**Background**

Laboratories that study robots building with light foam bricks need a machine that drives to a heap, picks up a brick and sets it on a wall. They ask for a tracked mobile base on four turf tyres, with a six-axis arm and a suction tool. The buyer is an integrator who fits each machine to one laboratory's site and adds equipment of his own.

**Goals**

- Hold 5 kg at the suction cup as a lasting load, at any tilt of the tool, from the floor up and out to 750 mm from the arm's first axis.
- Turn the arm's joints at 150°/s or more.
- Drive at 1.3 m/s or more and turn on the spot on dry paving. With the wheels off, drive on the tracks.
- Run on a 48 V battery, rated at 2.7 kW in all, for two hours of mixed work.
- Stop everything with one button. The arm must hold its position without power.
- Let the battery come out while the base stands on its tyres.
- Carry 10 kg of the integrator's own boxes on top, fixed with hand tools.

**Constraints**

- 25 machines a year, at a middle price.
- Base at most 1,250 mm long and 860 mm wide, for a 900 mm doorway. Mass at most 170 kg.
- Ground clearance of 100 mm between the tyres.
- Lawn and paving in dry weather, with dust.
- Arm foot to fit existing stands: four M8 bolts on a 132 mm circle, two 8 mm pins on 120 mm.
- Tool face to ISO 9409-1-50-4-M6, with a 24 V, 8-pole M8 socket. Cups have G1/8 threads. Air comes at 6 bar through an 8 mm hose.
- The maker is a small robot builder with machining, sheet metal, welding, printing and assembly. Outside firms offer moulding, casting, forging, extrusion, forming, gear cutting, coating and circuit boards.

---

## Loads from the site

The pieces add up to about 150 kg, against a planning figure of 135 kg. With 10 kg of boxes and 5 kg at the cup I size the base for 165 kg, or 1,619 N.

- **Turning on the spot.** The tyres scrub sideways. At a friction of 0.8 this sets the drive force.
- **Rough ground.** The whole weight may stand on two tyres, 809 N each.
- **Arm.** The worst cases are the arm stretched out level, and the tool's rod held level.

## Turning without steering

| Choice | Option | At the brief's limits | Result |
|---|---|---|---|
| Tyre position | On the tracks' end axles, 850 mm apart | Below the 184 mm end wheels the track would clear the floor by 175 − 92 − 22 = 61 mm | Under the 100 mm asked for |
| | On axles of their own, 590 mm apart | Track clears the floor by 120 mm; turning takes at most 0.8 × 1,619 × 0.295 / 0.644 = 593 N a side | Chosen |
| Motors | One for each tyre | Two more gearmotors, 7.4 kg each; the front pair would cut into the battery's space | Rejected |
| | One for each side | Track and chains share out the torque | Chosen |
| Wrist joints | Same size as the shoulder | About 2.5 kg more each: 7.5 × 9.81 × 0.9 = 66 N m more at the shoulder, 193 in all | Over its 150 N m peak |
| | Smaller joints | Shoulder needs about 127 N m | Chosen, with a limit on tilted loads |

## One gearmotor, two tyres and a track

Each side has a 1 kW servo gearmotor on the rear end axle, giving 60 N m rated and 145 N m peak. The track carries the drive to the front end axle by lugs that lie in 18 pockets of each end wheel. From each end axle a chain 08B steps down 12 to 22 teeth to the nearest tyre.

The ratio makes tyre and track travel alike. A tyre moves 175 × 12/22 = 95.5 mm per radian of the end axle, and the track 92 + 2.5 = 94.5 mm. At 150 rpm the tyres run at 1.5 m/s. The rated force is 60 × 22/12 / 0.175 = 629 N a side.

If one chain takes all the peak torque it pulls 145 / 0.0245 = 5.9 kN, a third of its 17.8 kN breaking load. Each chain has its own jockey sprocket in a slot. The front end axle slides back 16 mm to take the track and forward 12 mm to tension it.

## Tyres far outside the hull

The tyre's middle stands 164 mm outside the side plate, so each tyre axle runs in two bearings 80 mm apart. The outer one takes 3.2 × 809 N from weight and 0.8 × 809 × 0.175 / 0.08 N from scrubbing, 4.0 kN together. With the chain pulling at the limit of the tyre's grip, the worst mix comes to about 7 kN. A 6205 is rated at 7.8 kN static. A tyre jammed in a rut could draw the chain's full 5.9 kN. That alone puts 5.9 × 109.5 / 80 = 8.1 kN on the bearing, just over its rating, so it must stay a rare case. In a skid the axle's keyed 22 mm seat sees about 190 MPa, a little over half the yield of C45.

Two 10 mm side plates, cross bars, a steel bridge and the belly pan make a box. The bridge carries an 80 mm square post, which lifts the arm's foot to 572 mm.

## Five kilograms on a long rod

The links are 425 and 392 mm. The cup's lip hangs 361 mm below the tool face, so the wrist stays higher than the 350 mm tyres when the cup is on the floor. With the rod plumb the cup reaches the floor up to 889 mm from the first axis.

All six joints follow one pattern in two sizes: a frameless motor, a 100:1 strain wave reducer with a crossed roller bearing, a brake and two encoders. The cores run through the middle.

| Joint | Rated | Peak | Need, 5 kg |
|---|---|---|---|
| Shoulder | 105 N m | 150 N m | about 127, stretched with the rod plumb; about 105 at 750 mm |
| Wrist | 11 N m | 28 N m | about 25, rod level |

With the rod level the load alone gives 5 × 9.81 × 0.443 = 22 N m at the wrist. The tool's weight makes up the rest. The brakes should slip from 225 and 37 N m, which is still to be tested.

At 0.8 bar the 50 mm cup pulls 157 N, 3.2 times the load's weight. Porous foam will lower that. With the rod tilted the load hangs partly by friction: at 0.5 and twofold safety the worst tilt, 63° from plumb, takes 2 × 49 × (cos 63° + sin 63° / 0.5) = 219 N, so a larger cup is needed, sized by pull tests on tilted foam bricks.

## What 25 a year allows

| Pieces | Material | Process and what it asks |
|---|---|---|
| Joint housings, elbow | aluminium A356 | Sand cast; each housing's main seats are bored from one end |
| Side plates | aluminium 6061-T6 | Laser cut; bores and holes milled in one clamping |
| Cross bars, shell posts | aluminium 6061-T6 | Sawn, drilled and tapped |
| Axle and drive housings, motor mounts, arm flanges | aluminium 6061-T6 | Turned; each housing's seats in line from one chucking |
| Rotor shafts | aluminium 7075-T6 | Turned, with a milled flat |
| Axles, stubs, hubs | steel C45 | Turned; key seats milled, hub keyways broached |
| Large sprockets | wear steel 450 HB | Laser cut flat, no hub |
| Rollers; slides | acetal | Turned; cut from sheet |
| Belly pan, trays, tool plate | aluminium 5052-H32 | Laser cut and bent |
| Pedestal | mild steel S235 | Cut and welded; foot holes made afterwards |
| Shell | ABS | Vacuum formed, with draft and round edges |
| Caps, fascia, camera mount | PA12 | Sintered from powder, no tools |
| Deck | plywood | Routed; takes wood screws anywhere |

Die casting and injection moulding lose because 25 machines a year can't carry their tools.

Tyres, tracks, chains, bearings, gearmotors, reducers, joint motors, battery, servo drives, arm controller and cameras are bought.

## Power, stop and hose

The battery holds 48 V × 30 Ah = 1.44 kWh and gives 100 A. Two 1 kW drives, the 600 W arm and about 100 W of electronics make 2.7 kW. With losses I expect up to 66 A lasting and 136 A at the peak; the battery allows 200 A for 10 s.

The stop button acts through a safety relay. It opens the main contactor, takes the torque off both drives and trips the arm's safety input.

Two power cores and a twisted pair for the bus run from board to board through the joints. The vacuum hose and the camera's lead run outside, so they limit the base joint to half a turn each way.

## Building it and reaching inside

1. Weld the pedestal, then dowel and screw bars and bridge between the side plates.
2. Put in gearmotors and axles, then chains, rollers, tracks and tyres.
3. Lift the belly pan with the battery into place, lower the electronics tray and close nose and tail.
4. Lower the shell over the pedestal, then fit deck and control panel.
5. Build each joint aside, join the arm from foot to wrist, wire it and close its caps.

For service the control panel folds forward as a hatch over fuses and drives. The pan drops 125 mm and comes out under the nose with the 105 mm high battery.

## Check against the brief

- **5 kg lasting, any tilt:** missed. Beyond about 10° from plumb the wrists bear 5 kg only briefly, and just under 2 kg for good. With the rod level, even the brief load needs its centre within about 60 mm of the cup's lip: (28 − 25) / 49 = 0.06 m. With the rod plumb at 750 mm the shoulder has no margin; to be tested. The wrists need a middle size, rated for these 25 N m, the brick's overhang and their own added weight, and the shoulder must grow with them. The model below has none of the changes that this text asks for; all of them must be made before release.
- **Reach:** met with the rod plumb, 889 mm at the floor.
- **Joint speed:** met, 180°/s.
- **Driving speed:** met, 1.5 m/s on tyres and tracks.
- **Turning on the spot:** met by calculation, 593 N a side against 629 N rated and 1,519 N at the peak. Losses in track and chains take up much of the rated margin.
- **Driving on tracks:** met on paving. The chains then clear the floor by only about 4.5 mm, so on soft lawn, where the cleats sink in, they may touch; to be tested. Fewer, larger rollers must keep chains and guards clear with the 14 mm cleats sunk in, as seven stand only 590 / 6 = 98 mm apart; the ground clearance has 20 mm to spare for that. The track's path grows by less than one cleat's pitch, so the track stays and the front end axle moves back a little, with its slot.
- **48 V, 2.7 kW:** met.
- **Two hours:** to be tested; it allows 720 W on average.
- **Stop and holding brakes:** stop met by the circuit for drives and arm, while the 12 V side with the vacuum valves stays live; brake torque to be tested. The stop must cut the valves too, and the suction valve must stay open without current to keep the brick held.
- **Battery removal:** the battery fits under the nose with the base on its tyres. The handling is to be tested, as the lowered pan leaves only about 10 mm for a trolley. No trolley is that low: straps must let the pan down onto a thin slide sheet, and lift it again.
- **10 kg on top:** met for strength. At the rear edge it bends the 12 mm deck to 1.6 MPa. Router, valves and hose take part of the room, and the shoulder joint turns only 661 − 58 − 544 = 59 mm above the deck, so taller boxes must stand clear of its sweep.
- **Size:** met, 1,112 × 776 mm.
- **Mass:** about 150 kg, to be weighed.
- **Clearance:** met, 120 mm under the tracks.
- **Dry weather and dust:** to be tested. The shell is open around the front of the pedestal, where a removable cover must close it, with a brush slot in which the camera's lead can slide. The fans' air is then to be tested, and I claim no IP number.
- **Foot, tool face, socket, cup thread and hose:** met.
- **Price:** not costed.

Two more weak spots remain. The chains run unguarded between hull and tracks; each needs a sheet guard round its loop, fixed to the side plate. Toward the track only 187 − 184.5 = 2.5 mm are free, so whether a hand can reach in past the rollers with the wheels off must still be checked. The joint boards may reach 90 to 120 °C at rated current, so their read heads are rated to 125 °C. The brake's plug is rated to only 105 °C, so the heat there is to be tested, and a plug for 125 °C must replace it. The boards' screw terminals need the same rating.

design.py (build123d, millimetres) builds the pieces and their assembly, and ends with product, the parts list, where each made piece names the folder of its shop programs. Its other words: bodies: what moves as one, the first standing still; joins: how the copies of a body hold; joints: a tree, each at 0 in the pose drawn; couples: gears, screws, belts and cables; rolls: how it runs on the floor; cables: drawn only; order: each copy with the way it comes from, and how far; show: about six seconds of the product at work; along: threaded on before the wire is fixed; yearly: how many are made in a year; spec: the ratings, loads, sizes and flows of such a product; drives: what moves each axis; tools: tool points with their payload. Part 1 of 5:

FILE: design.py
"""Tracked mobile base on four turf tyres, with a six-axis arm and a suction tool. The nose points to -y."""
import math
from collections import defaultdict, namedtuple
from types import SimpleNamespace

from build123d import *


Clip = namedtuple("Clip", "groove thick wide free")  # a retaining ring: its groove's diameter, its thickness, the groove's width, the diameter of its other edge
SHAFT_CLIPS = {17: Clip(16.2, 1, 1.1, 21), 20: Clip(19, 1.2, 1.3, 24.2), 25: Clip(23.9, 1.2, 1.3, 30)}  # DIN 471
BORE_CLIPS = {26: Clip(27, 1.2, 1.3, 23.5), 37: Clip(38.2, 1.5, 1.6, 33.6), 52: Clip(55, 2, 2.15, 47)}  # DIN 472; the two small ones have no lugs

# ---------------------------------------------------------------- sizes: arm
ARM_Y, ARM_Z = -160, 572  # middle of the foot's underside
SHOULDER_UP, UPPER_ARM, FOREARM, WRIST_OFFSET, FLANGE_OUT = 89.16, 425, 392.25, 109.15, 82.3
POSE = (9, 20, -56, 36, 0, -9)  # J1 to J6, from the arm stretched out along +x with its tool down
STANDOFF_H, STANDOFF_PCD, STANDOFF_AT = 25, 55, 30
STAR_T, STAR_ARMS, LINING_T = 2, 6, 1  # the brake's star, and the bronze washer on each side of it


def joint_size(**sizes):
    """A joint module about its z axis: output at -z, cap at +z, branch along +x."""
    j = SimpleNamespace(**sizes)
    j.clip, j.bore_clip = SHAFT_CLIPS[j.bearing[0]], BORE_CLIPS[j.bearing[1]]
    j.mouth = 3.3 - j.face  # the housing's lower end, 0.3 over the slide ring
    j.gear_face = 5 - j.face  # the reducer's output face
    j.shoulder = j.gear_back + j.plate_rim  # takes bearing plate and reducer
    j.front_bearing = j.gear_back + j.plate_lip
    j.stack = j.shoulder + j.stack_up  # underside of the stator's laminations
    j.rear_bearing = j.stack + j.stack_h + j.winding + 1.5
    j.deck_t = j.deck - j.rear_bearing  # between the spot faces and the room for the windings
    j.floor = j.deck + 1  # of the room under the cap, as cast; deck is its spot faces
    j.lining = j.deck + 4.5  # on a circlip; then star, second washer, spring and another circlip
    j.star = j.lining + LINING_T
    j.spring = j.star + STAR_T + LINING_T
    j.top_clip = j.spring + j.spring_h
    j.shaft_top = j.deck + 18
    j.tube_top = j.shaft_top + 5
    j.board = j.deck + STANDOFF_H
    j.spigot_h = j.band_w + 1
    return j


LARGE = joint_size(  # J1 to J3
    r=58, face=65, branch=70.85, branch_r=57, blend=2, seat_d=96, spigot_bore=80, band_w=10, band_seat=111, screw=4, radials=8,
    rim_z=37, rim_tilt=21, column_at=50.5, window=48, channel=20, room_from=47, deck=13, boss_r=21.5, lead_hole=8, lead_d=1.8,
    gear_d=110, gear_pilot=88, gear_back=-28, gear_pcd=102, gear_screws=8, gear_grip=26.5, output_d=84, output_pcd=68, output_screws=12, pilot_d=40, flex_d=62,
    plate_rim=4, plate_lip=2.8, bearing=(25, 37, 7), seal=(22, 28, 4), shaft_bore=19, tube_d=18, tube_bore=13, tube_bearing=(15, 21, 4),
    stator_d=85, air_gap_d=63, rotor_bore=51, stack_up=9.5, stack_h=13, winding=5.5, stator_rim=2.2, lining_d=35, spring_h=2.8, spring_t=0.5, wave_t=0.5, clip_land=2.1,
    cap=[(58.3, 38.1, 21), (58, 48, 15), (55.5, 58, 9.5), (49, 65, 5.5), (36, 68.5, 3)])  # radius, height, tilt
SMALL = joint_size(  # J4 to J6
    r=38.5, face=45.65, branch=49, branch_r=37.5, blend=1.5, seat_d=63, spigot_bore=52, band_w=8, band_seat=72, screw=3, radials=6,
    rim_z=27.5, rim_tilt=18, column_at=31.5, window=30, channel=14, room_from=29, deck=10, boss_r=15.5, lead_hole=6, lead_d=1.2,
    gear_d=70, gear_pilot=54, gear_back=-19, gear_pcd=63, gear_screws=6, gear_grip=15, output_d=54, output_pcd=42, output_screws=8, pilot_d=28, flex_d=36,
    plate_rim=3, plate_lip=2.3, bearing=(17, 26, 5), seal=(15, 21, 3), shaft_bore=13, tube_d=12, tube_bore=8, tube_bearing=(10, 15, 4),
    stator_d=50, air_gap_d=35, rotor_bore=26, stack_up=7, stack_h=8, winding=4, stator_rim=1.6, lining_d=24, spring_h=1.6, spring_t=0.3, wave_t=0.3, clip_land=1.6,
    cap=[(38.8, 28.55, 18), (38.5, 39, 11.5), (37.3, 49, 5.5), (34, 55.5, 2), (26, 58, 1)])
CAST_WALL, CORE_STOCK = 4, 1.5
SPIGOT_PLAY, PLATE_PLAY, PILOT_PLAY, GLUE_GAP, FLANGE_RIM, SLIDE_RING_T = 0.04, 0.09, 0.015, 0.05, 2, 1
TIGHT = 0.006  # a bearing's seat is m5, and so much larger in radius
CAP_WALL, CAP_SCREWS, CAP_SEAT, COLUMN_R = 2.5, (60, 180, 300), 3, 5.5
CAP_WELL_D, CAP_SILL = 6.6, 3  # round each screw's head; the lowest well opens sideways over a sill as high as the head
GASKET_T, CAP_GAP, CAP_STOP_D = 2, 1.3, 6  # three stops under each cap let its foam be squeezed by 35%
WAVE_H, WAVE_PRESS, DRIVE_FLAT, DRIVE_L, SEAL_FLOOR, MAGNET_OVERHANG, PILOT_H = 1.2, 0.2, 0.8, 12, 8.5, 1, 1.5
SOLENOID, SOLENOID_AT, SOLENOID_FEET, SOLENOID_FOOT_H, BRAKE_STROKE = (16, 12, 12), 225, (10, 9.5), 3.5, 3.5
LEADS_AT, CODE_DISC_D, MAGNET_RING_D, SET_SCREW = 105, 40, 24, (2.5, 4)
BOARD_T, JOINT_BOARD_D, JOINT_BOARD_HOLE, BOARD_NOTCH_R = 1.6, 64, 10, 7
OPTICAL_AT, MAGNETIC_AT = (17.5, 90), (9.5, 270)  # the read heads under the board: radius, angle
# No plug passes a cable tube, so the arm's cores end in ferrules, in screw terminals on top of the boards. Wires go in toward +y
Terminal = namedtuple("Terminal", "poles pitch front back high entry")
POWER_TERMINAL, MOTOR_TERMINAL, TOOL_TERMINAL = Terminal(4, 3.5, 4.5, 3.1, 9.15, 3.5), Terminal(3, 3.5, 4.5, 3.1, 9.15, 3.5), Terminal(8, 2.54, 3.1, 3.1, 8.5, 2.5)
BRANCH_AT, TUBE_AT, MOTOR_LEADS_AT = (16.5, -2, 90), (-15.5, -2, 90), (-4, 23.4, 180)  # x, y, angle
BRAKE_PLUG, BRAKE_PLUG_AT = (6, 4.5, 8), (25.5, 205)  # with its socket; radius, angle
BRANCH_NOTCH, MOTOR_NOTCH = (25, 15), (30, 12)  # for the wires, in the board's rim: from the axis, width
FOOT_D, FOOT_T, FOOT_PCD, FOOT_PINS = 149, 16, 132, 120
FOOT_NECK, FOOT_ROOM, FOOT_LEAD_AT, FOOT_SLOT_L = SHOULDER_UP - LARGE.face, 84, 165, 10
WIRE_D, CORE_PITCH, LOOM_Z = 2, 2.1, 508  # the arm's cores; the height of the loom in the hull
UPPER_TUBE_D, UPPER_TUBE_BORE, TUBE_FLANGE_D, TUBE_FLANGE_T, TUBE_COLLAR, TUBE_PCD, TUBE_SCREWS = 86, 80, 116, 7, 12, 104, 12
TUBE_LAP, LAP_SCREWS = 18, 6
UPPER_TUBE_L = UPPER_ARM - 2 * (LARGE.branch + TUBE_COLLAR)
FORE_TUBE_D, FORE_TUBE_BORE, ELBOW_OUT, ELBOW_BORE, ELBOW_WALL = 75, 69, 95, 58, 4.5
FORE_TUBE_L = FOREARM - ELBOW_OUT - SMALL.branch - FLANGE_RIM
ELBOW_FACE = LARGE.branch + SMALL.face + SMALL.branch - WRIST_OFFSET
ELBOW_BEND = [((57, 45.85), (-57, 45.85)), ((57.5, 44.5), (-55, 14)), ((59, 42.5), (-40, -15)), ((63, 40.5), (-8, -36)),
              ((72, 38.8), (38, -40)), ((ELBOW_OUT, 38), (ELBOW_OUT, -38))]  # each round section's inner and outer point (x, z)
TOOL_FLANGE_L, TOOL_SOCKET_Z, TOOL_ROOM = FLANGE_OUT - SMALL.face, -14.5, 21
TOOL_BOARD_D, TOOL_BOARD_SCREWS, TOOL_SPACER, TOOL_IN_AT, TOOL_OUT_AT = 50, [(-20.5, 0), (20.5, 0), (0, -20.5), (0, 20.5)], 3, (0, -13, 180), (0, 13, 180)
TOOL_FACE_D, TOOL_PCD, TOOL_RECESS, TOOL_RECESS_H = 63, 50, 31.5, 6  # ISO 9409-1-50-4-M6
SHEET, SHEET_R, TOOL_SHEET = 3, 3, 4  # of bent aluminium
TOOL_PLATE_W, TOOL_PLATE_BACK, TOOL_PLATE_FRONT, TOOL_LEG, TOOL_LEG_ANGLE = 84, 36, 44, 116, 77
BRACKET_W, BRACKET_AT, BRACKET_FOOT, BRACKET_ARM, BRACKET_LIP, BRACKET_BENDS = 60, 6, 24, 74, 70, (46, 39)
DEPTH_CAMERA, CAMERA_SCREWS, CAMERA_AT = (25, 90, 25), 45, 62  # on two standoffs under the bracket's arm, where it sees past the tool plate's leg to the cup
ROD_D, ROD_L, DISC_D, HOLDER_D, HOLDER_L, HOLDER_PORT, CUP_D, CUP_H = 20, 290, 56, 28, 44, 28, 50, 16
HOSE_D, PORT_AT = 8, -50
G18_D, G18_PITCH = 9.73, 0.907  # pipe thread G1/8

# ---------------------------------------------------------------- sizes: running gear
SIDE_X, SIDE_T, HULL_Z0, HULL_Z1 = 158, 10, 140, 385
INSIDE_X = SIDE_X - SIDE_T
TYRE_R, TYRE_W, TYRE_X, TYRE_Y, TREAD_ROWS, TREAD_PITCH, TREAD_H = 175, 132, 322, 295, 56, 31, 5
RIM_D, RIM_W, RIM_T, RIM_PCD, RIM_FACE = 152, 84, 3, 75, 312
END_Y, END_Z = 425, 276
TRACK_X, TRACK_W, TRACK_T, TRACK_CORD, CLEATS, CLEAT_H, LUG_D, LUG_H = 214, 54, 8, 2.5, 70, 14, 18, 10
END_WHEEL_D, END_WHEEL_DISH, DISH_D, POCKETS, RIM_HOLE_D, RIM_HOLE_PCD = 184, 10, 134, 18, 6, 168
WHEEL_HUB_D, WHEEL_RELIEF, POCKET_D, POCKET_H = 50, 30, 20, 12
ROLLER_D, ROLLER_W, ROLLERS, BUSH = 66, 53, 7, (25, 30, 50)
SHIM_RING_D, SHIM_RING_OUTER, SHIM_RING_T = 25, 35, 1  # DIN 988, on the shoulder behind each roller: it takes the roller's side load
ROLLER_YS = [TYRE_Y * (2 * k / (ROLLERS - 1) - 1) for k in range(ROLLERS)]
CHAIN_X, CHAIN_PITCH, CHAIN_LINKS, CHAIN_ROLLER, TOOTH_W = 176, 12.7, 48, 8.51, 7.2  # 08B-1; the chains run open between hull and tracks
SMALL_TEETH, BIG_TEETH, JOCKEY_TEETH = 12, 22, 14  # on the end axles and on the tyres' axles: track and tyres run at one speed, and with the tyres off the chains clear the floor
FIRST_LUG, FIRST_PIN = 2.2, 0.8  # along their loops, where track and chains both mesh with what is keyed to the end axles
HUB_RECESS = (34.3, 5.5)  # beside the small sprocket's teeth, for the chain's plates, to ISO 606: diameter, width
SPROCKET_HUB, SPROCKET_L, BIG_T, BIG_PCD, BIG_SCREWS, BIG_FLANGE = 40, 28, 6, 46, 6, 58
JOCKEY_Y, JOCKEY_Z, JOCKEY_SLOT, JOCKEY_SLOT_Z, JOCKEY_BEARING = 308, 292.5, (40, 12.2), 285, (16, 40, 18.3)  # each chain has its own tensioner
T_NUT, T_NUT_L = (18, 11.7, 7, 14), 36  # DIN 508 M10 for a 12 slot, long form: foot, neck, height of the foot, height; its length
JOCKEY_BOLT, JOCKEY_BOLT_HEAD = (10, 45), (22.3, 1.5, 15, 9.2)  # DIN 6921, whose flange covers the jockey's inner ring: flange, its edge, across flats, height
# Axles and their housings: z runs outward from the side plate's outer face
AXLE_D, COLLAR_D, HUB_BORE, SEAL = 25, 32, 22, (32, 42, 7)
OUTER_BEARING, INNER_BEARING, DRIVE_BEARING, BEARING_TOP, BEARING_SPAN = (25, 52, 15), (20, 52, 15), (25, 52, 20.6), -4, 80  # 6205, 6304, 3205
OUTER_AT, INNER_AT, DRIVE_AT = BEARING_TOP - OUTER_BEARING[2], BEARING_TOP - INNER_BEARING[2] - BEARING_SPAN, BEARING_TOP - DRIVE_BEARING[2]
CARTRIDGE_D, CARTRIDGE_FLANGE, CARTRIDGE_T, CARTRIDGE_PCD, CARTRIDGE_END = 60, 94, 6, 74, 6
CHAIN_AT, WHEEL_AT = CHAIN_X - SIDE_X, TRACK_X - TRACK_W / 2 - SIDE_X
SPROCKET_AT, WHEEL_END, HUB_FACE = CHAIN_AT - TOOTH_W / 2, WHEEL_AT + TRACK_W, RIM_FACE - SIDE_X
HUB_D, HUB_FLANGE, HUB_T, HUB_PILOT = 44, 100, 12, 5
WASHER_D, WASHER_T, STUB_SPIGOT = 36, 4, 15
Key = namedtuple("Key", "wide high long at shaft_d sunk")  # DIN 6885 A
WHEEL_KEY = Key(8, 7, 63, SPROCKET_AT + 24.5, AXLE_D, 4)  # one round end lies in the collar, the other 2 short of the axle's tip
HUB_KEY, MOTOR_KEY = Key(6, 6, 50, WHEEL_END + 38, HUB_BORE, 3.5), Key(8, 7, 56, -102, AXLE_D, 4)
MOUNT_D, MOUNT_L, MOUNT_PIN_IN, GEARBOX, GEARBOX_L, MOTOR_L = 90, 46, 11, 90, 88, 230
EAR_D = 108  # the flange of a front axle's housing, which stands ahead of the nose plate
SLIDE_BACK, SLIDE_FORWARD, EAR_SCREWS, CLAMP_PLATE = 16, 12, (28, 76), (44, 14, 4)  # that housing's travel, and what clamps it
TENSIONER, TENSIONER_Y, TENSIONER_SCREWS, JACK_L = (20, 50, 28), -350, 30, 80
GUARD_X, GUARD_T, GUARD_Z0, GUARD_BAR, SLIDE_T, SLIDE_L = 244, 2, 212, 16, 5, 640
SLIDE_TOP = END_Z + END_WHEEL_D / 2 - LUG_H - 0.5
GUARD_BARS = [(y * s, z) for y, z in ((262, SLIDE_TOP - SLIDE_T - GUARD_BAR / 2), (226, 228)) for s in (-1, 1)]

# ---------------------------------------------------------------- sizes: hull and covers
BELLY_Y, BELLY_SLOPE, NOSE_Y, NOSE_LEAN, TAIL_Y = 345, 20, -452, 10, 480
BAR, BAR_SCREWS, BAR_TOP, BAR_YS, MOUNT_X = (40, 20), 24, 365, (-70, 70, 340), 102
POST_D, POST_X, POST_YS = 14, 136, (-146, *BAR_YS[:2])
BRIDGE_L, BRIDGE_T, BRIDGE_SCREWS = 130, 12, [28 * k for k in range(-2, 3)]
BAR_PINS, BRIDGE_PINS = 11, 84  # between the two dowels in each end
PEDESTAL, PEDESTAL_WALL, PEDESTAL_TOP_D, PEDESTAL_TOP_T = 80, 5, 150, 12
SHELL_TOP, SHELL_NOSE, SHELL_NOSE_R, SHELL_TAIL, SHELL_WALL, SHELL_DRAFT, SHELL_EDGE, SHELL_GAP = 532, -573, 182, 483, 3, 3, 8, 0.5
HOOD_Y, HOOD_SLOPE, REAR_Y, REAR_SLOPE = -365, 29.5, 310, 31
OPENING_X, OPENING_FRONT, OPENING_BACK = 128, -330, 400  # deck and control panel cover it behind the pedestal
SCOOP_AT, SCOOP_TILT, SCOOP_RIM = (-490, 462), 10, 6  # y, z of a point on the scoops' floor
SCOOP = [(52, -25, 6), (190, -25, 6), (190, 50, 6), (96, 47, 50), (52, 8, 20)]  # x, up the floor, corner radius
SCOOP_RIB, SCOOP_RIB_H = ((106, 28), (138, 40)), 3
DECK_X, DECK_Y0, DECK_Y1, DECK_T, RAIL_Y0, RAIL_Y1, RAIL = 166, -112, 200, 12, -170, 205, (15, 25, 2)
FASCIA_R, FASCIA_OUT, FASCIA_WALL, WINDOW_W, WINDOW_Z, WINDOW_BACK = 179, 76, 3, 152, (312, 362), -498
LAMP_X, LAMP_Z, LAMP_DIP, LAMP_D, LAMP_WAY = 36, 284, 35, 34, 78
DOME_Y, DOME_Z, DOME_D, DOME_RING, DOME_RING_H, TURRET_D = -445, 511, 72, 80, 8, 74
FRAME_W, FRAME_FROM, FRAME_TO, FRAME_T, FRAME_RIM = 86, 118, 214, 10, 11  # down the hood from its crease
PANEL_W, PANEL_Y, PANEL_DOWN, PANEL_AT, PANEL_SCREW_X, INSERT_D = 282, 202, 120, 60, 135, 5.6  # it is the hatch over fuses, drives and power board
CHARGE_X, RESET_X, STOP_X, ISOLATOR_X, SWITCH_HOLE, STOP_STROKE, RESET_STROKE = -100, -55, 0, 80, 22.5, 5, 3
ISOLATOR_FLANGE, ISOLATOR_SCREWS, ISOLATOR_BARREL, ISOLATOR_STUDS = (68, 68, 6), 54, (52, 40), (26, 16)  # the studs' pitch and length
BATTERY, BATTERY_Y, STRAP_YS, STRAP_W, STRAP_T, STRAP_FOOT = (230, 400, 105), -55, (-170, 60), 30, 2, 24  # flat enough to come out under the robot as it stands
BATTERY_PLUG, PLUG_Y = (48, 22, 16), -238  # a hand reaches it ahead of the pedestal
PAD, PAD_GAP = (180, STRAP_W, 10), 7  # foam under each strap, squeezed by 30%
TRAY_W, TRAY_Y0, TRAY_Y1, BUFFER_D, BUFFER_H, BUFFER_NUT = 240, -85, 375, 20, 15, 6
TRAY_WAY_X, TRAY_WAY_YS, TRAY_GROMMET, LAMP_GROMMET = 30, (130, 195), (30, 24), (12, 8)  # for cables; each grommet's hole and bore
TRAY_TOP = BAR_TOP + BUFFER_H + SHEET
POWER_BOARD, POWER_BOARD_Y, POWER_BOARD_HOLES = (80, 100), 280, (70, 90)
FAN, FAN_T, FAN_SCREWS, FAN_X, FAN_Z, GLAND_XS, GLAND_Z = 60, 25, 50, 70, 354, (-20, 20), 350
Unit = namedtuple("Unit", "size at feet")  # a bought box: its size, its places (x, y), and the pitch of two tapped feet along x
CONTROLLER, COMPUTER = Unit((236, 150, 100), [(0, 22)], 200), Unit((126, 100, 55), [(-55, 162)], 90)
SERVO_DRIVE, CONTACTOR = Unit((70, 100, 32), [(-83, 275), (83, 275)], 40), Unit((66, 44, 62), [(85, 137)], 40)
FUSE_HOLDER, BRANCH_FUSES = Unit((66, 24, 26), [(85, 207)], 40), Unit((66, 26, 26), [(85, 177)], 40)
SAFETY_RELAY, CHOPPER = Unit((100, 23, 100), [(0, -70)], 70), Unit((160, 36, 30), [(0, 353)], 130)
RETURN_BLOCK = Unit((38, 24, 26), [(TRAY_WAY_X, sum(TRAY_WAY_YS) / 2)], 24)  # the star point of the minus leads
ROUTER, VALVES = Unit((84, 90, 22), [(104, 150)], 36), Unit((110, 36, 14), [(-95, 178)], 50)

PITCH = {2.5: 0.45, 3: 0.5, 4: 0.7, 5: 0.8, 6: 1, 8: 1.25, 10: 1.5, 12: 1.75, G18_D: G18_PITCH}
CLEARANCE = {2.5: 2.9, 3: 3.4, 4: 4.5, 5: 5.5, 6: 6.6, 8: 9, 10: 11}
PLAIN_WASHERS = {6: (6.4, 12, 0, 1.6)}  # ISO 7089
SUNK = 0.2  # countersunk heads lie this far under the surface
CLINCH_HOLE = 5.4  # for a self-clinching nut M4
EDGE = 0.5  # lead-in chamfer
BOTTOM = (Align.CENTER, Align.CENTER, Align.MIN)
FLIP = Rot(180, 0, 0)


# ---------------------------------------------------------------- helpers
def sin(degrees):
    return math.sin(math.radians(degrees))


def cos(degrees):
    return math.cos(math.radians(degrees))


def tan(degrees):
    return math.tan(math.radians(degrees))


def polar(r, angle):
    return r * cos(angle), r * sin(angle)


def facing(origin, out, x=None):
    return Location(Plane(origin, x_dir=x, z_dir=out))


def eased(points):
    """An outline whose corners (u, v, c) are chamfered by c."""
    out = []
    for before, (u, v, *c), after in zip(points[-1:] + points[:-1], points, points[1:] + points[:1]):
        for other in (before, after) if c else ():
            share = c[0] / math.dist((u, v), other[:2])
            out.append((u + (other[0] - u) * share, v + (other[1] - v) * share))
        out += [] if c else [(u, v)]
    return out


def section(points):
    """Half the section of a turned piece, from its corners (radius, z)."""
    with BuildSketch(Plane.XZ) as half:
        Polygon(*eased(points), align=None)
    return half.sketch


def sleeve(bore, outside, z0, z1, edge=0):
    corners = [(bore / 2, z0), (outside / 2, z0), (outside / 2, z1), (bore / 2, z1)]
    return [(r, z, edge) if edge and r else (r, z) for r, z in corners]


def groove(r, clip, z0, z1):
    """The corners of a retaining ring's groove, in a wall of radius r."""
    return [(r, z0), (clip.groove / 2, z0), (clip.groove / 2, z1), (r, z1)]


# A set of like holes. Each place lies on the surface, with its z pointing out of the metal.
Holes = namedtuple("Holes", "places d depth thread thread_depth sink recess reamed", defaults=(0, 0, 0, None, False))


def tapped(places, size, deep):
    return Holes(places, round(size - PITCH[size] + 0.001, 1), deep + 4 * PITCH[size], size, deep)


def clear(places, size, deep, sunk=False, recess=None):
    return Holes(places, CLEARANCE[size], deep, sink=2.24 * size + 2 * SUNK if sunk else 0, recess=recess)


def circle_of(pcd, count, z, start=0, down=False):
    return [Rot(0, 0, start + 360 * k / count) * Pos(pcd / 2, 0, z) * (FLIP if down else Pos()) for k in range(count)]


def round_about(d, count, z):
    """Places on a cylinder's wall, pointing outward."""
    angles = [360 * (k + 0.5) / count for k in range(count)]
    return [facing((*polar(d / 2, a), z), (*polar(1, a), 0), (*polar(1, a + 90), 1)) for a in angles]


def hole_shape(holes):
    r = holes.d / 2
    steps = [(holes.thread / 2, -holes.thread_depth), (r, -holes.thread_depth)] if holes.thread else []
    if holes.sink:
        steps = [(holes.sink / 2 + 1, 1), (r, r - holes.sink / 2)]  # it also marks a shoulder that stands close by
    if holes.recess:
        steps = [(holes.recess[0] / 2, -holes.recess[1]), (r, -holes.recess[1])]
    with BuildPart() as shape:
        mouth = [(0, 1)] if holes.sink else [(0, 0.3), (steps[0][0] if steps else r, 0.3)]
        revolve(section([*mouth, *steps, (r, -holes.depth), (0, -holes.depth)]), Axis.Z)
    return shape.part


def drill(*sets):
    """Cuts these holes in the piece that is being built."""
    for holes in sets:
        shape = hole_shape(holes)
        with Locations(*holes.places):
            add(shape, mode=Mode.SUBTRACT)


def turned(points, *sets):
    with BuildPart() as piece:
        revolve(section(points), Axis.Z)
        drill(*sets)
    return piece.part


def keyseat(key):
    """The seat of a parallel key, on a shaft's +x side."""
    with BuildSketch(Plane.YZ.offset(key.shaft_d / 2 - key.sunk)) as seat:
        with Locations((0, key.at)):
            SlotOverall(key.long, key.wide, rotation=90)
    return seat.sketch


def flatted(d, deep):
    """A round hole with a flat at +x."""
    with BuildSketch() as hole:
        Circle(d / 2)
        with Locations((d / 2 - deep, 0)):
            Rectangle(d, d, align=(Align.MIN, Align.CENTER), mode=Mode.SUBTRACT)
    return hole.sketch


def keyway_top(key):
    return key.shaft_d / 2 + key.high - key.sunk + 0.3


def keyway(key):
    """The keyway in a hub, toward +x."""
    with BuildSketch() as way:
        Rectangle(keyway_top(key), key.wide, align=(Align.MIN, Align.CENTER))
    return way.sketch


def flats(lengths, angles, thick=SHEET, radius=SHEET_R):
    """The start of each flat of a strip that is bent about y: x runs along it, z = 0 is its underside, and a positive angle folds up."""
    frames = [Pos()]
    for length, angle in zip(lengths, angles):
        centre = thick + radius if angle > 0 else -radius
        frames.append(frames[-1] * Pos(length, 0, centre) * Rot(0, -angle, 0) * Pos(0, 0, -centre))
    return frames


Strip = namedtuple("Strip", "wide lengths angles thick radius", defaults=(SHEET, SHEET_R))


def on_flat(strip, k, points, under=False):
    """Places on the k-th flat of a bent strip."""
    frame = flats(*strip[1:])[k]
    return [frame * (Pos(x, y, 0) * FLIP if under else Pos(x, y, strip.thick)) for x, y in points]


def bent(strip, *sets):
    with BuildPart() as piece:
        for k, (frame, length) in enumerate(zip(flats(*strip[1:]), strip.lengths)):
            with Locations(frame):
                Box(length, strip.wide, strip.thick, align=(Align.MIN, Align.CENTER, Align.MIN))
            if k < len(strip.angles):
                angle = strip.angles[k]
                with BuildSketch(Plane(frame * Pos(length, 0, strip.thick / 2) * Rot(0, 90, 0))):
                    Rectangle(strip.thick, strip.wide)
                hinge = Axis((length, 0, strip.thick + strip.radius if angle > 0 else -strip.radius), (0, -angle, 0))
                revolve(axis=hinge.located(frame), revolution_arc=abs(angle))
        drill(*sets)
    return piece.part


# ---------------------------------------------------------------- standard parts
SOCKET = {2.5: 2, 3: 2.5, 4: 3, 5: 4, 6: 5, 8: 6, 10: 8}
CAP_HEAD = {2.5: 4.5, 3: 5.5, 4: 7, 5: 8.5, 6: 10, 8: 13, 10: 16}
BUTTON_HEAD = {3: 5.7, 4: 7.6, 5: 9.5, 6: 10.5, 8: 14}
ACROSS_FLATS = {3: 5.5, 4: 7, 6: 10, 8: 13, 10: 16}


def socket_screw(d, length, head, top, key, deep):
    with BuildPart() as screw:
        revolve(section([(0, -length), (d / 2, -length, 0.12 * d), *head, (0, top)]), Axis.Z)
        with BuildSketch(Plane.XY.offset(top)):
            RegularPolygon(key / 2, 6, major_radius=False)
        extrude(amount=-deep, mode=Mode.SUBTRACT)
    return screw.part


def make_cap_screw(d, length):
    r = CAP_HEAD[d] / 2
    return socket_screw(d, length, [(d / 2, 0), (r, 0), (r, d, 0.1 * d)], d, SOCKET[d], 0.55 * d)


def make_button_screw(d, length):
    r, high = BUTTON_HEAD[d] / 2, 0.55 * d
    crown = [(r, 0.15 * high), (0.91 * r, 0.4 * high), (0.7 * r, 0.75 * high), (0.42 * r, high)]
    return socket_screw(d, length, [(d / 2, 0), (r, 0), *crown], high, 0.62 * d, 0.35 * d)


def make_sunk_screw(d, length):
    return socket_screw(d, length, [(d / 2, -0.62 * d), (1.12 * d, 0)], 0, 0.62 * d, 0.35 * d)


def make_set_screw(d, length):
    return socket_screw(d, length, [(d / 2, 0)], 0, 0.52 * d, 0.47 * d)


def make_tapping_screw(d, length):
    return turned([(0, -length), (0.1 * d, -length), (d / 2, 0.8 * d - length), (d / 2, 0), (0.95 * d, 0), (0.95 * d, 0.45 * d), (0.62 * d, 0.83 * d), (0, 0.83 * d)])


def make_hex_bolt(d, length):
    with BuildPart() as bolt:
        revolve(section([(0, -length), (d / 2, -length, 0.6), (d / 2, 0), (0, 0)]), Axis.Z)
        with BuildSketch():
            RegularPolygon(ACROSS_FLATS[d] / 2, 6, major_radius=False)
        extrude(amount=0.66 * d)
    return bolt.part


def make_flange_bolt(d, length, flange, edge, flats_apart, high):
    cone = [(flange / 2, 0), (flange / 2, edge), (d / 2, edge + (flange - d) / 2 * tan(20))]
    with BuildPart() as bolt:
        revolve(section([(0, -length), (d / 2, -length, 0.12 * d), (d / 2, 0), *cone, (0, cone[-1][1])]), Axis.Z)
        with BuildSketch():
            RegularPolygon(flats_apart / 2, 6, major_radius=False)
        extrude(amount=high)
    return bolt.part


def make_nut(d, flats_apart, high):
    with BuildPart() as nut:
        with BuildSketch():
            RegularPolygon(flats_apart / 2, 6, major_radius=False)
            Circle(d / 2, mode=Mode.SUBTRACT)
        extrude(amount=high)
    return nut.part


def make_dowel(d, length):
    return turned(sleeve(0, d, 0, length, 0.1 * d))


def race(bore, outside):
    return bore + 0.32 * (outside - bore)


def ball_line(bore, outside, wide, gap):
    r, ball = race(bore, outside) / 2 + gap, 0.045 * (outside - bore)
    return [(r, 0), (r, wide / 2 - ball), (r - ball, wide / 2), (r, wide / 2 + ball), (r, wide)]


def make_inner_ring(bore, outside, wide):
    return turned([(bore / 2, 0, 0.3), *ball_line(bore, outside, wide, 0), (bore / 2, wide, 0.3)])


def make_outer_ring(bore, outside, wide):
    return turned([(outside / 2, 0, 0.3), (outside / 2, wide, 0.3), *ball_line(bore, outside, wide, 0.05)[::-1]])


def make_wave_washer(bore, outside, high, thick):
    """Three waves in a gap of this height; they reach a little into the face that they press."""
    rise = (high + WAVE_PRESS - thick) / 2
    rims = [Edge.make_spline([(*polar(d / 2, a), rise + rise * cos(3 * a) - WAVE_PRESS) for a in range(0, 360, 10)], periodic=True) for d in (bore, outside)]
    with BuildPart() as washer:
        extrude(Face.make_surface_from_curves(*rims), amount=thick, dir=(0, 0, 1))
    return washer.part


def make_plain_washer(size):
    return turned(sleeve(*PLAIN_WASHERS[size]))


def make_circlip(clip):
    bore, outside = sorted((clip.groove, clip.free))
    with BuildPart() as ring:
        revolve(section(sleeve(bore, outside, 0, clip.thick)), Axis.Z)
        Box(outside, 3, 3 * clip.thick, align=(Align.MIN, Align.CENTER, Align.CENTER), mode=Mode.SUBTRACT)
    return ring.part


def make_shaft_seal(bore, outside, wide):
    """Its open side, with the lip, faces -z."""
    r, rim, wall = bore / 2, outside / 2, wide / 5
    return turned([(r, wall), (r + 0.4 * (rim - r), 0.1 * wide), (r + (rim - r) / 3, wide - wall), (rim - wall, wide - wall), (rim - wall, 0), (rim, 0), (rim, wide, 0.3), (r + (rim - r) / 6, wide)])


def make_clinch_nut():
    return turned([(2, -0.9), (CLINCH_HOLE / 2, -0.9), (CLINCH_HOLE / 2, 0), (3.95, 0), (3.95, 2), (2, 2)])


def make_t_nut():
    """The shoulders lie on z = 0, and the neck points to +z."""
    foot, neck, low, high = T_NUT
    with BuildPart() as nut:
        with Locations((0, 0, -low)):
            Box(foot, T_NUT_L, low, align=BOTTOM)
            Box(neck, T_NUT_L, high, align=BOTTOM)
        drill(Holes([Pos(0, 0, high - low)], 10, high))
    return nut.part


def make_key(key):
    with BuildPart() as piece:
        extrude(keyseat(key), amount=key.high)
    return piece.part


def make_standoff(d):
    with BuildPart() as standoff:
        with BuildSketch():
            RegularPolygon(ACROSS_FLATS[d] / 2, 6, major_radius=False)
        extrude(amount=STANDOFF_H)
        revolve(section(sleeve(0, d, -6, 0)), Axis.Z)
        drill(Holes([Pos(0, 0, STANDOFF_H)], d, 7))
    return standoff.part


# ---------------------------------------------------------------- joint modules
def branch_face(j):
    """The branch's end face, with z pointing out of it and x toward the cap."""
    return facing((j.branch, 0, 0), (1, 0, 0), (0, 0, 1))


def rim_plane(j):
    return Pos(0, 0, j.rim_z) * Rot(0, -j.rim_tilt, 0)


def cap_screw_places(j):
    return [rim_plane(j) * Pos(x / cos(j.rim_tilt), y) for x, y in (polar(j.column_at, a) for a in CAP_SCREWS)]


def leads_radius(j):
    return (j.stator_d + j.air_gap_d) / 4 - 1


def solenoid_place(j):
    return Rot(0, 0, SOLENOID_AT) * Pos(j.boss_r + 1.2, 0, j.deck)


def solenoid_feet(z):
    return [Pos(SOLENOID_FEET[0], side * SOLENOID_FEET[1], z) for side in (-1, 1)]


def gear_screw_places(j, z):
    return circle_of(j.gear_pcd, j.gear_screws, z, 180 / j.gear_screws, down=True)


def output_screw_places(j, z):
    return circle_of(j.output_pcd, j.output_screws, z, 180 / j.output_screws, down=True)


def radial_places(j, d):
    """The screws that hold an output flange in the next link, measured from that link's end face."""
    return round_about(d, j.radials, -(j.band_w + 0.5) / 2)


def socket_holes(j, face):
    return clear([face * p for p in radial_places(j, j.band_seat)], j.screw, (j.band_seat - j.seat_d) / 2 + 0.5, sunk=True)


def spigot_holes(j):
    return tapped(radial_places(j, j.seat_d), j.screw, (j.seat_d - j.spigot_bore) / 2 + 0.5)


def socket_section(j):
    """The bore that takes a spigot, from the end face inward."""
    deep = j.spigot_h + 0.5
    return [(0, 0), (j.seat_d / 2 + EDGE, 0), (j.seat_d / 2, -EDGE), (j.seat_d / 2, -deep), (0, -deep)]


def band_section(j):
    return sleeve(j.band_seat, 2 * j.r + 4, -j.band_w - 0.5, 1)


def housing_bore(j):
    """Reducer, stator and rear bearing all go in from the output end, so their seats are bored in one chucking."""
    gear, stator, bearing = j.gear_d / 2, (j.stator_d + GLUE_GAP) / 2, j.bearing[1] / 2
    windings, lip = j.stator_d / 2 - j.stator_rim + 1, bearing - 2
    stop, seat_end = j.stack + j.stack_h, j.rear_bearing + j.bearing[2] + WAVE_H
    return [(0, j.mouth), (gear + EDGE, j.mouth), (gear, j.mouth + EDGE), (gear, j.shoulder), (stator, j.shoulder, EDGE), (stator, stop), (windings, stop),
            (windings, j.rear_bearing), (bearing, j.rear_bearing, EDGE), (bearing, seat_end), (lip, seat_end), (lip, j.deck + 4), (0, j.deck + 4)]


def housing_outside(j, stock=0):
    """Barrel and branch; with stock, they run on past the faces that are machined."""
    with BuildPart() as body:
        with BuildSketch(Plane.XY.offset(j.mouth - stock)):
            Circle(j.r)
        extrude(amount=2 * j.face + 30)
        body.part = body.part.rotate(Axis.Z, 180)  # its seam lies clear of the branch
        with BuildSketch(Plane.YZ):
            Circle(j.branch_r)
        extrude(amount=j.branch + stock)
        fillet(body.edges().filter_by(GeomType.LINE, reverse=True).filter_by(GeomType.CIRCLE, reverse=True), j.blend)
        split(bisect_by=Plane(rim_plane(j)).offset(stock), keep=Keep.BOTTOM)
    return body.part


def housing_rooms(j, past=1):
    """The cored room under the cap, and the branch's pocket with its cable way into that room."""
    with BuildPart() as top:
        with BuildSketch(Plane.XY.offset(j.floor)):
            Circle(j.r - CAST_WALL)
            with Locations(*[(x + 1.2, y) for x, y in (polar(j.column_at, a) for a in CAP_SCREWS)]):
                Circle(COLUMN_R, mode=Mode.SUBTRACT)
        extrude(amount=j.face + past)
        revolve(section([(0, j.floor), (j.boss_r, j.floor), (j.boss_r, j.deck + 3, 1), (0, j.deck + 3)]), Axis.Z, mode=Mode.SUBTRACT)
    with BuildPart() as barrel:
        Cylinder(j.r, 2 * j.face)
        with Locations((j.r, 0, j.floor)):
            Box(j.r, j.window, j.face, align=BOTTOM, mode=Mode.SUBTRACT)
        with Locations((j.r, 0, -j.channel / 2)):
            Box(j.r, j.channel, j.face, align=BOTTOM, mode=Mode.SUBTRACT)
    with BuildPart() as rooms:
        with BuildSketch(Plane.YZ.offset(j.room_from)):
            Circle(j.seat_d / 2 - CORE_STOCK)
        extrude(amount=j.branch + past - j.room_from)
        add(barrel.part, mode=Mode.SUBTRACT)
        add(top.part)
    return rooms.part


def housing_holes(j, banded):
    """Spot faces, and all holes but the bores. A banded branch takes an output flange, a plain one a tube flange."""
    posts = circle_of(STANDOFF_PCD, 3, j.deck, STANDOFF_AT)
    feet = [solenoid_place(j) * foot for foot in solenoid_feet(0)]
    leads = Pos(*polar(leads_radius(j), LEADS_AT), j.floor)
    tube = tapped([branch_face(j) * p for p in circle_of(TUBE_PCD, TUBE_SCREWS, 0, 15)], 4, 10.5)
    post_thread, foot_thread = (j.deck_t, j.deck_t) if j is LARGE else (7, 5.5)  # in a large joint they lie over the windings, and are tapped through
    return SimpleNamespace(
        spots=Holes([Pos(0, 0, 1) * p for p in posts + feet], 7, 1), posts=tapped(posts, 3, post_thread), feet=tapped(feet, 2.5, foot_thread),
        leads=Holes([leads], j.lead_hole, j.floor - j.rear_bearing + 0.5), gear=tapped(gear_screw_places(j, j.shoulder), j.screw, 2.75 * j.screw),
        cap=tapped(cap_screw_places(j), 3, 7), branch=socket_holes(j, branch_face(j)) if banded else tube)


def housing(j, banded):
    outside, rooms = housing_outside(j), housing_rooms(j)
    cuts = [turned(socket_section(j))] + [turned(band_section(j))] * banded
    with BuildPart() as piece:
        add(outside)
        add(rooms, mode=Mode.SUBTRACT)
        revolve(section(housing_bore(j)), Axis.Z, mode=Mode.SUBTRACT)
        with Locations(branch_face(j)):
            add(cuts, mode=Mode.SUBTRACT)
        drill(*vars(housing_holes(j, banded)).values())
    return piece.part


def make_base_housing():
    return housing(LARGE, True)


def make_arm_housing():
    return housing(LARGE, False)


def make_wrist_housing():
    return housing(SMALL, True)


def cap_body(j, wall):
    """Lofted through round sections, which lean less from the rim to the crown."""
    rows = [(r - wall, z, tilt) for r, z, tilt in j.cap]
    if wall:
        rows = [(rows[0][0], rows[0][1] - 1, rows[0][2]), rows[1], *((r, z - wall * share, tilt) for (r, z, tilt), share in zip(rows[2:], (0.3, 0.8, 1.1)))]
    else:
        rows[0] = (rows[0][0], j.rim_z + CAP_GAP / cos(j.rim_tilt), j.rim_tilt)
    with BuildPart() as body:
        for r, z, tilt in rows:
            with BuildSketch(Plane(Pos(0, 0, z) * Rot(0, -tilt, 0))):
                Ellipse(r / cos(tilt), r)
        loft()
    return body.part


def cap(j):
    outside, room = cap_body(j, 0), cap_body(j, CAP_WALL)
    seats = [p * Pos(0, 0, CAP_GAP + CAP_SEAT) for p in cap_screw_places(j)]
    with BuildPart() as hollow:
        add(room)
        with Locations(*seats):
            Cylinder(5, 90, mode=Mode.SUBTRACT)  # pillars
    with BuildPart() as wells:
        with Locations(*seats):
            Cylinder(CAP_WELL_D / 2, 45, align=BOTTOM)
        with Locations(seats[1] * Pos(0, 0, CAP_SILL)):
            Box(CAP_WELL_D, CAP_WELL_D, 45 - CAP_SILL, align=(Align.MAX, Align.CENTER, Align.MIN))
    with BuildPart() as piece:
        add(outside)
        add(hollow.part, mode=Mode.SUBTRACT)
        with Locations(*cap_screw_places(j)):
            Cylinder(CAP_STOP_D / 2, CAP_GAP + 1, align=BOTTOM)
        add(wells.part, mode=Mode.SUBTRACT)
        drill(clear(seats, 3, CAP_SEAT + CAP_GAP + 1))
    return piece.part


def make_large_cap():
    return cap(LARGE)


def make_small_cap():
    return cap(SMALL)


def gasket(j):
    """As cut, before the cap squeezes it."""
    screws = [(rim_plane(j).inverse() * p).position for p in cap_screw_places(j)]
    with BuildPart() as piece:
        with BuildSketch():
            Ellipse(j.r / cos(j.rim_tilt), j.r)
            Ellipse((j.r - CAST_WALL) / cos(j.rim_tilt), j.r - CAST_WALL, mode=Mode.SUBTRACT)
            with Locations(*screws):
                Circle(COLUMN_R)
                Circle(CAP_STOP_D / 2 + 0.2, mode=Mode.SUBTRACT)
        extrude(amount=GASKET_T)
    return piece.part


def make_large_gasket():
    return gasket(LARGE)


def make_small_gasket():
    return gasket(SMALL)


def shaft_grooves(j):
    """For the circlips under the wave generator, under the brake and over it. The loaded flank of each of the brake's two is the one that is measured."""
    generator, brake, spring = j.gear_back - DRIVE_L, j.lining - j.clip.thick, j.top_clip + j.clip.thick
    return [(generator - j.clip.wide, generator), (brake, brake + j.clip.wide), (spring - j.clip.wide, spring)]


def shaft_section(j):
    """A nose for the lip seal, the wave generator's seat, two bearing seats with the magnets between them, the brake's seat, and a seat for the cable tube's bearing."""
    bore, nose, r, seat, pocket = j.shaft_bore / 2, j.seal[0] / 2, j.bearing[0] / 2 - 0.005, j.bearing[0] / 2 + TIGHT, j.tube_bearing[1] / 2
    shoulder, hub, grooves = race(*j.bearing[:2]) / 2 - 0.2, (j.rotor_bore - GLUE_GAP) / 2, shaft_grooves(j)
    end, step, front, rear = SEAL_FLOOR + 0.5 - j.face, grooves[0][0] - j.clip_land, j.front_bearing + j.bearing[2], j.rear_bearing + j.bearing[2]
    magnets, collar, floor = j.stack - MAGNET_OVERHANG, j.stack + j.stack_h + MAGNET_OVERHANG, j.shaft_top - j.tube_bearing[2] - 0.3
    return [(bore, end, 0.2), (nose, end, EDGE), (nose, step), (r, step, 0.3), *groove(r, j.clip, *grooves[0]), (r, j.front_bearing - 0.5), (seat, j.front_bearing), (seat, front),
            (shoulder, front), (shoulder, magnets), (hub, magnets, EDGE), (hub, collar), (hub + 1.2, collar), (hub + 1.2, collar + 1.5), (shoulder, collar + 1.5),
            (shoulder, j.rear_bearing), (seat, j.rear_bearing), (seat, rear), (r, rear + 0.5), *groove(r, j.clip, *grooves[1]), *groove(r, j.clip, *grooves[2]),
            (r, j.shaft_top, 0.3), (pocket, j.shaft_top, 0.2), (pocket, floor), (bore, floor)]


def drive_flat(j):
    return j.bearing[0] / 2 - DRIVE_FLAT - 0.01


def rotor_shaft(j):
    with BuildPart() as piece:
        revolve(section(shaft_section(j)), Axis.Z)
        with Locations((drive_flat(j), 0, j.gear_back - 0.5)):
            Box(5, j.bearing[0], DRIVE_L + 3, align=(Align.MIN, Align.CENTER, Align.MAX), mode=Mode.SUBTRACT)  # drives the wave generator
    return piece.part


def make_large_rotor_shaft():
    return rotor_shaft(LARGE)


def make_small_rotor_shaft():
    return rotor_shaft(SMALL)


def plate_section(j):
    """It holds the front bearing both ways, between a lip and a circlip, and is centred in the reducer by a ring."""
    rim, seat, pilot, top = (j.gear_d - PLATE_PLAY) / 2, j.bearing[1] / 2, (j.gear_pilot - PILOT_PLAY) / 2, j.front_bearing + j.bearing[2]
    return [(seat, j.gear_back, 0.3), (pilot - 3, j.gear_back), (pilot - 3, j.gear_back - PILOT_H), (pilot, j.gear_back - PILOT_H, 0.3), (pilot, j.gear_back),
            (rim, j.gear_back, EDGE), (rim, j.shoulder, EDGE), (seat + 3.5, j.shoulder), (seat + 3.5, top + 1, EDGE), (seat - 2, top + 1), (seat - 2, top), (seat, top),
            *groove(seat, j.bore_clip, j.front_bearing, j.front_bearing - j.bore_clip.wide)]


def plate_holes(j):
    return clear(gear_screw_places(j, j.gear_back), j.screw, j.plate_rim)


def make_large_bearing_plate():
    return turned(plate_section(LARGE), plate_holes(LARGE))


def make_small_bearing_plate():
    return turned(plate_section(SMALL), plate_holes(SMALL))


def output_top(j):
    """The side of an output flange that faces the reducer, from its rim to the seats of lip seal and cable tube; z = 0 is the joint's face."""
    rim, step, hub, pilot, tube = j.r - 0.5, j.gear_d / 2 - 1, j.output_d / 2 - 0.5, (j.pilot_d - SPIGOT_PLAY) / 2, (j.tube_d + GLUE_GAP) / 2
    seal, top = j.seal[1] / 2, SEAL_FLOOR + j.seal[2]
    return [(rim, FLANGE_RIM, 0.3), (step, FLANGE_RIM), (step, 4, 0.3), (hub, 4), (hub, 5), (pilot, 5), (pilot, top, EDGE), (seal, top, 0.3), (seal, SEAL_FLOOR),
            (tube, SEAL_FLOOR, EDGE), (tube, 2), (j.tube_bore / 2, 2), (j.tube_bore / 2, 0, 1)]


def output_section(j):
    spigot = (j.seat_d - SPIGOT_PLAY) / 2
    return [(j.spigot_bore / 2, 0), (j.spigot_bore / 2, -j.spigot_h, EDGE), (spigot, -j.spigot_h, EDGE), (spigot, 0), (j.r - 0.5, 0, 0.3), *output_top(j)]


def output_holes(j):
    return clear(output_screw_places(j, 0), j.screw, 5)


def make_large_output_flange():
    return turned(output_section(LARGE), output_holes(LARGE), spigot_holes(LARGE))


def make_small_output_flange():
    return turned(output_section(SMALL), output_holes(SMALL), spigot_holes(SMALL))


def cable_tube_section(j):
    """Its top runs in a bearing in the rotor shaft, right under the magnet ring."""
    low, step, journal = 2 - j.face, j.shaft_top - j.tube_bearing[2], (j.tube_bearing[0] - 0.01) / 2
    relief = (j.tube_d - race(*j.tube_bearing[:2])) / 2 + 0.1  # clears the outer ring
    return [(j.tube_bore / 2, low), (j.tube_d / 2, low), (j.tube_d / 2, step, relief), (journal, step), (journal, j.tube_top, 0.3), (j.tube_bore / 2, j.tube_top, 0.3)]


def make_large_cable_tube():
    return turned(cable_tube_section(LARGE))


def make_small_cable_tube():
    return turned(cable_tube_section(SMALL))


def slide_ring(j):
    with BuildPart() as piece:
        with BuildSketch():
            Circle(j.r)
            Circle(j.gear_d / 2 - 0.85, mode=Mode.SUBTRACT)
        extrude(amount=SLIDE_RING_T)
    return piece.part


def make_large_slide_ring():
    return slide_ring(LARGE)


def make_small_slide_ring():
    return slide_ring(SMALL)


def brake_star(j):
    """The brake pin drops between its arms. Pressed between two dry bronze washers, it slips to stop a running rotor: at a friction of 0.15, from 225 N m at a large joint and 37 at a wrist."""
    with BuildPart() as piece:
        with BuildSketch():
            Circle(j.lining_d / 2)
            with PolarLocations(0, STAR_ARMS, SOLENOID_AT + 180 / STAR_ARMS):
                RectangleRounded(2 * j.boss_r, 4, 1)
            Circle(j.bearing[0] / 2 + 0.1, mode=Mode.SUBTRACT)
        extrude(amount=STAR_T)
    return piece.part


def make_large_brake_star():
    return brake_star(LARGE)


def make_small_brake_star():
    return brake_star(SMALL)


def make_friction_washer(j):
    return turned(sleeve(j.bearing[0] + 0.1, j.lining_d, 0, LINING_T))


def make_brake_spring(j):
    return make_wave_washer(j.bearing[0] + 0.3, j.clip.free, j.spring_h, j.spring_t)


def make_band(j):
    return turned(sleeve(j.band_seat, 2 * j.branch_r + 0.6, -j.band_w, 0))


def make_stator(j):
    """Laminations and potted end windings."""
    outer, inner, top = j.stator_d / 2, j.air_gap_d / 2, j.stack + j.stack_h
    coil_out, coil_in = outer - j.stator_rim, inner + 1.3
    with BuildPart() as stator:
        revolve(section([(inner, j.stack), (coil_in, j.stack), (coil_in, j.stack - j.winding, 1), (coil_out, j.stack - j.winding, 1), (coil_out, j.stack),
                         (outer, j.stack), (outer, top, 0.3), (coil_out, top), (coil_out, top + j.winding, 1), (coil_in, top + j.winding, 1), (coil_in, top), (inner, top)]), Axis.Z)
        with Locations((0, 0, j.stack)), PolarLocations(inner, 18):
            Box(2, 1.2, j.stack_h, align=BOTTOM, mode=Mode.SUBTRACT)  # slot mouths
    return stator.part


def make_magnet_rotor(j):
    return turned(sleeve(j.rotor_bore, j.air_gap_d - 1.2, j.stack - MAGNET_OVERHANG, j.stack + j.stack_h + MAGNET_OVERHANG, 0.3))


def raceway(j, gap):
    """The line on which the reducer's crossed rollers run."""
    r, z = j.output_d / 2 + gap, j.gear_face + 4.5
    return [(r, z - 1.5 - gap / 2), (r + 1.5 + gap / 2, z), (r, z + 1.5 + gap / 2)]

def make_circular_spline(j):
    """The reducer's fixed part: circular spline and the output bearing's outer ring."""
    inner, teeth, face = j.output_d / 2 + 0.05, j.flex_d / 2 + 0.3, j.gear_face + 1
    step = max(j.gear_back - DRIVE_L, j.gear_face + 10.5)
    pilot, floor = j.gear_pilot / 2, j.gear_back - PILOT_H - 0.5
    ring = [(inner, face), (j.gear_d / 2 - 0.01, face, 0.3), (j.gear_d / 2 - 0.01, j.gear_back, EDGE), (pilot, j.gear_back, 0.3), (pilot, floor), (pilot - 3.5, floor), (pilot - 3.5, j.gear_back),
            (teeth, j.gear_back), (teeth, step), (inner, step), *raceway(j, 0.05)[::-1]]
    recess = (CAP_HEAD[j.screw] + 0.4, j.gear_back - j.gear_grip - face)
    return turned(ring, clear(gear_screw_places(j, face), j.screw, j.gear_back - face, recess=recess))


def flexspline_threads(j):
    return Holes(output_screw_places(j, j.gear_face), j.screw, 8.5, j.screw, 8.5)


def make_flexspline(j):
    """The reducer's output: the bearing's inner ring and the flexible cup."""
    cup, back = j.flex_d / 2, j.gear_face + 10
    ring = [(j.pilot_d / 2, j.gear_face, 0.3), (j.output_d / 2, j.gear_face), *raceway(j, 0), (j.output_d / 2, back), (cup, back), (cup, j.gear_back - 1),
            (cup - 0.8, j.gear_back - 1), (cup - 0.8, j.gear_face + 6), (j.pilot_d / 2, j.gear_face + 6)]
    return turned(ring, flexspline_threads(j)._replace(thread=0))


def make_wave_generator(j):
    """It is shut in on the shaft's flat, between the front bearing's inner ring and a circlip."""
    with BuildPart() as generator:
        with BuildSketch(Plane.XY.offset(j.gear_back - 1)):
            Circle(j.flex_d / 2 - 0.9)
            add(flatted(j.bearing[0], DRIVE_FLAT), mode=Mode.SUBTRACT)
        extrude(amount=1 - DRIVE_L)
        revolve(section(sleeve(j.bearing[0], race(*j.bearing[:2]) - 0.4, j.gear_back - 1, j.front_bearing)), Axis.Z)
    return generator.part


def make_solenoid():
    """Its pin points to -x, and is drawn in: the brake is off."""
    long, wide, high = SOLENOID
    with BuildPart() as solenoid:
        with Locations((long / 2, 0, 1.5)):
            Box(long, wide, high - 2, align=BOTTOM)
        with Locations(Pos(SOLENOID_FEET[0], 0, 1.5)):
            Box(6, 2 * SOLENOID_FEET[1], SOLENOID_FOOT_H - 1.5, align=BOTTOM)
        with Locations(*solenoid_feet(0)):
            Cylinder(3.3, SOLENOID_FOOT_H, align=BOTTOM)
        drill(clear(solenoid_feet(SOLENOID_FOOT_H), 2.5, SOLENOID_FOOT_H), Holes([facing((0, 0, 6), (-1, 0, 0))], 4.1, 14))
    return solenoid.part


def make_brake_pin():
    with BuildPart() as pin:
        with BuildSketch(Plane.YZ.offset(-0.6)):
            with Locations((0, 6)):
                Circle(2)
        extrude(amount=14.5)
    return pin.part


def set_screw_hole(bore, outside, z):
    """From the low side of the housing's rim, where a key reaches it."""
    return Holes([facing((-outside / 2, 0, z), (-1, 0, 0))], SET_SCREW[0], (outside - bore) / 2 + 0.3, SET_SCREW[0], (outside - bore) / 2)


def disc_thread(j):
    return set_screw_hole(j.bearing[0], j.bearing[0] + 2 * SET_SCREW[1], j.top_clip + j.clip.thick + 2)


def ring_thread(j):
    return set_screw_hole(j.tube_bearing[0], MAGNET_RING_D, j.tube_top - 2.25)


def make_code_disc(j):
    """Its hub stands on the brake's upper circlip, which sets the reading gap."""
    bore, hub, low = j.bearing[0] / 2, j.bearing[0] / 2 + SET_SCREW[1], j.top_clip + j.clip.thick
    return turned([(bore, low, 0.3), (hub, low), (hub, j.shaft_top - 1), (CODE_DISC_D / 2, j.shaft_top - 1), (CODE_DISC_D / 2, j.shaft_top), (bore, j.shaft_top)], disc_thread(j)._replace(thread=0))


def make_magnet_ring(j):
    """Its nose stands on the inner ring of the tube's bearing, which sets the reading gap."""
    bore, nose, r = j.tube_bearing[0] / 2, race(*j.tube_bearing[:2]) / 2 - 0.1, MAGNET_RING_D / 2
    return turned([(bore, j.shaft_top, 0.2), (nose, j.shaft_top), (nose, j.shaft_top + 0.5), (r, j.shaft_top + 0.5, 0.3), (r, j.tube_top, 0.3), (bore, j.tube_top)], ring_thread(j)._replace(thread=0))


def pole(terminal, k):
    return (k - (terminal.poles - 1) / 2) * terminal.pitch


def on_board(x, y, angle):
    return Pos(x, y, BOARD_T) * Rot(0, 0, angle)


def make_terminal(terminal):
    poles = [pole(terminal, k) for k in range(terminal.poles)]
    with BuildPart() as block:
        with Locations((0, -terminal.front)):
            Box(terminal.poles * terminal.pitch, terminal.front + terminal.back, terminal.high, align=(Align.CENTER, Align.MIN, Align.MIN))
        drill(Holes([facing((x, -terminal.front, terminal.entry), (0, -1, 0)) for x in poles], 0.7 * terminal.pitch, 1), Holes([Pos(x, 0, terminal.high) for x in poles], 0.8 * terminal.pitch, 1.5))
    return block.part


def make_read_head(long, wide, high):
    with BuildPart() as head:
        Box(long, wide, high, align=(Align.CENTER, Align.CENTER, Align.MAX))
    return head.part
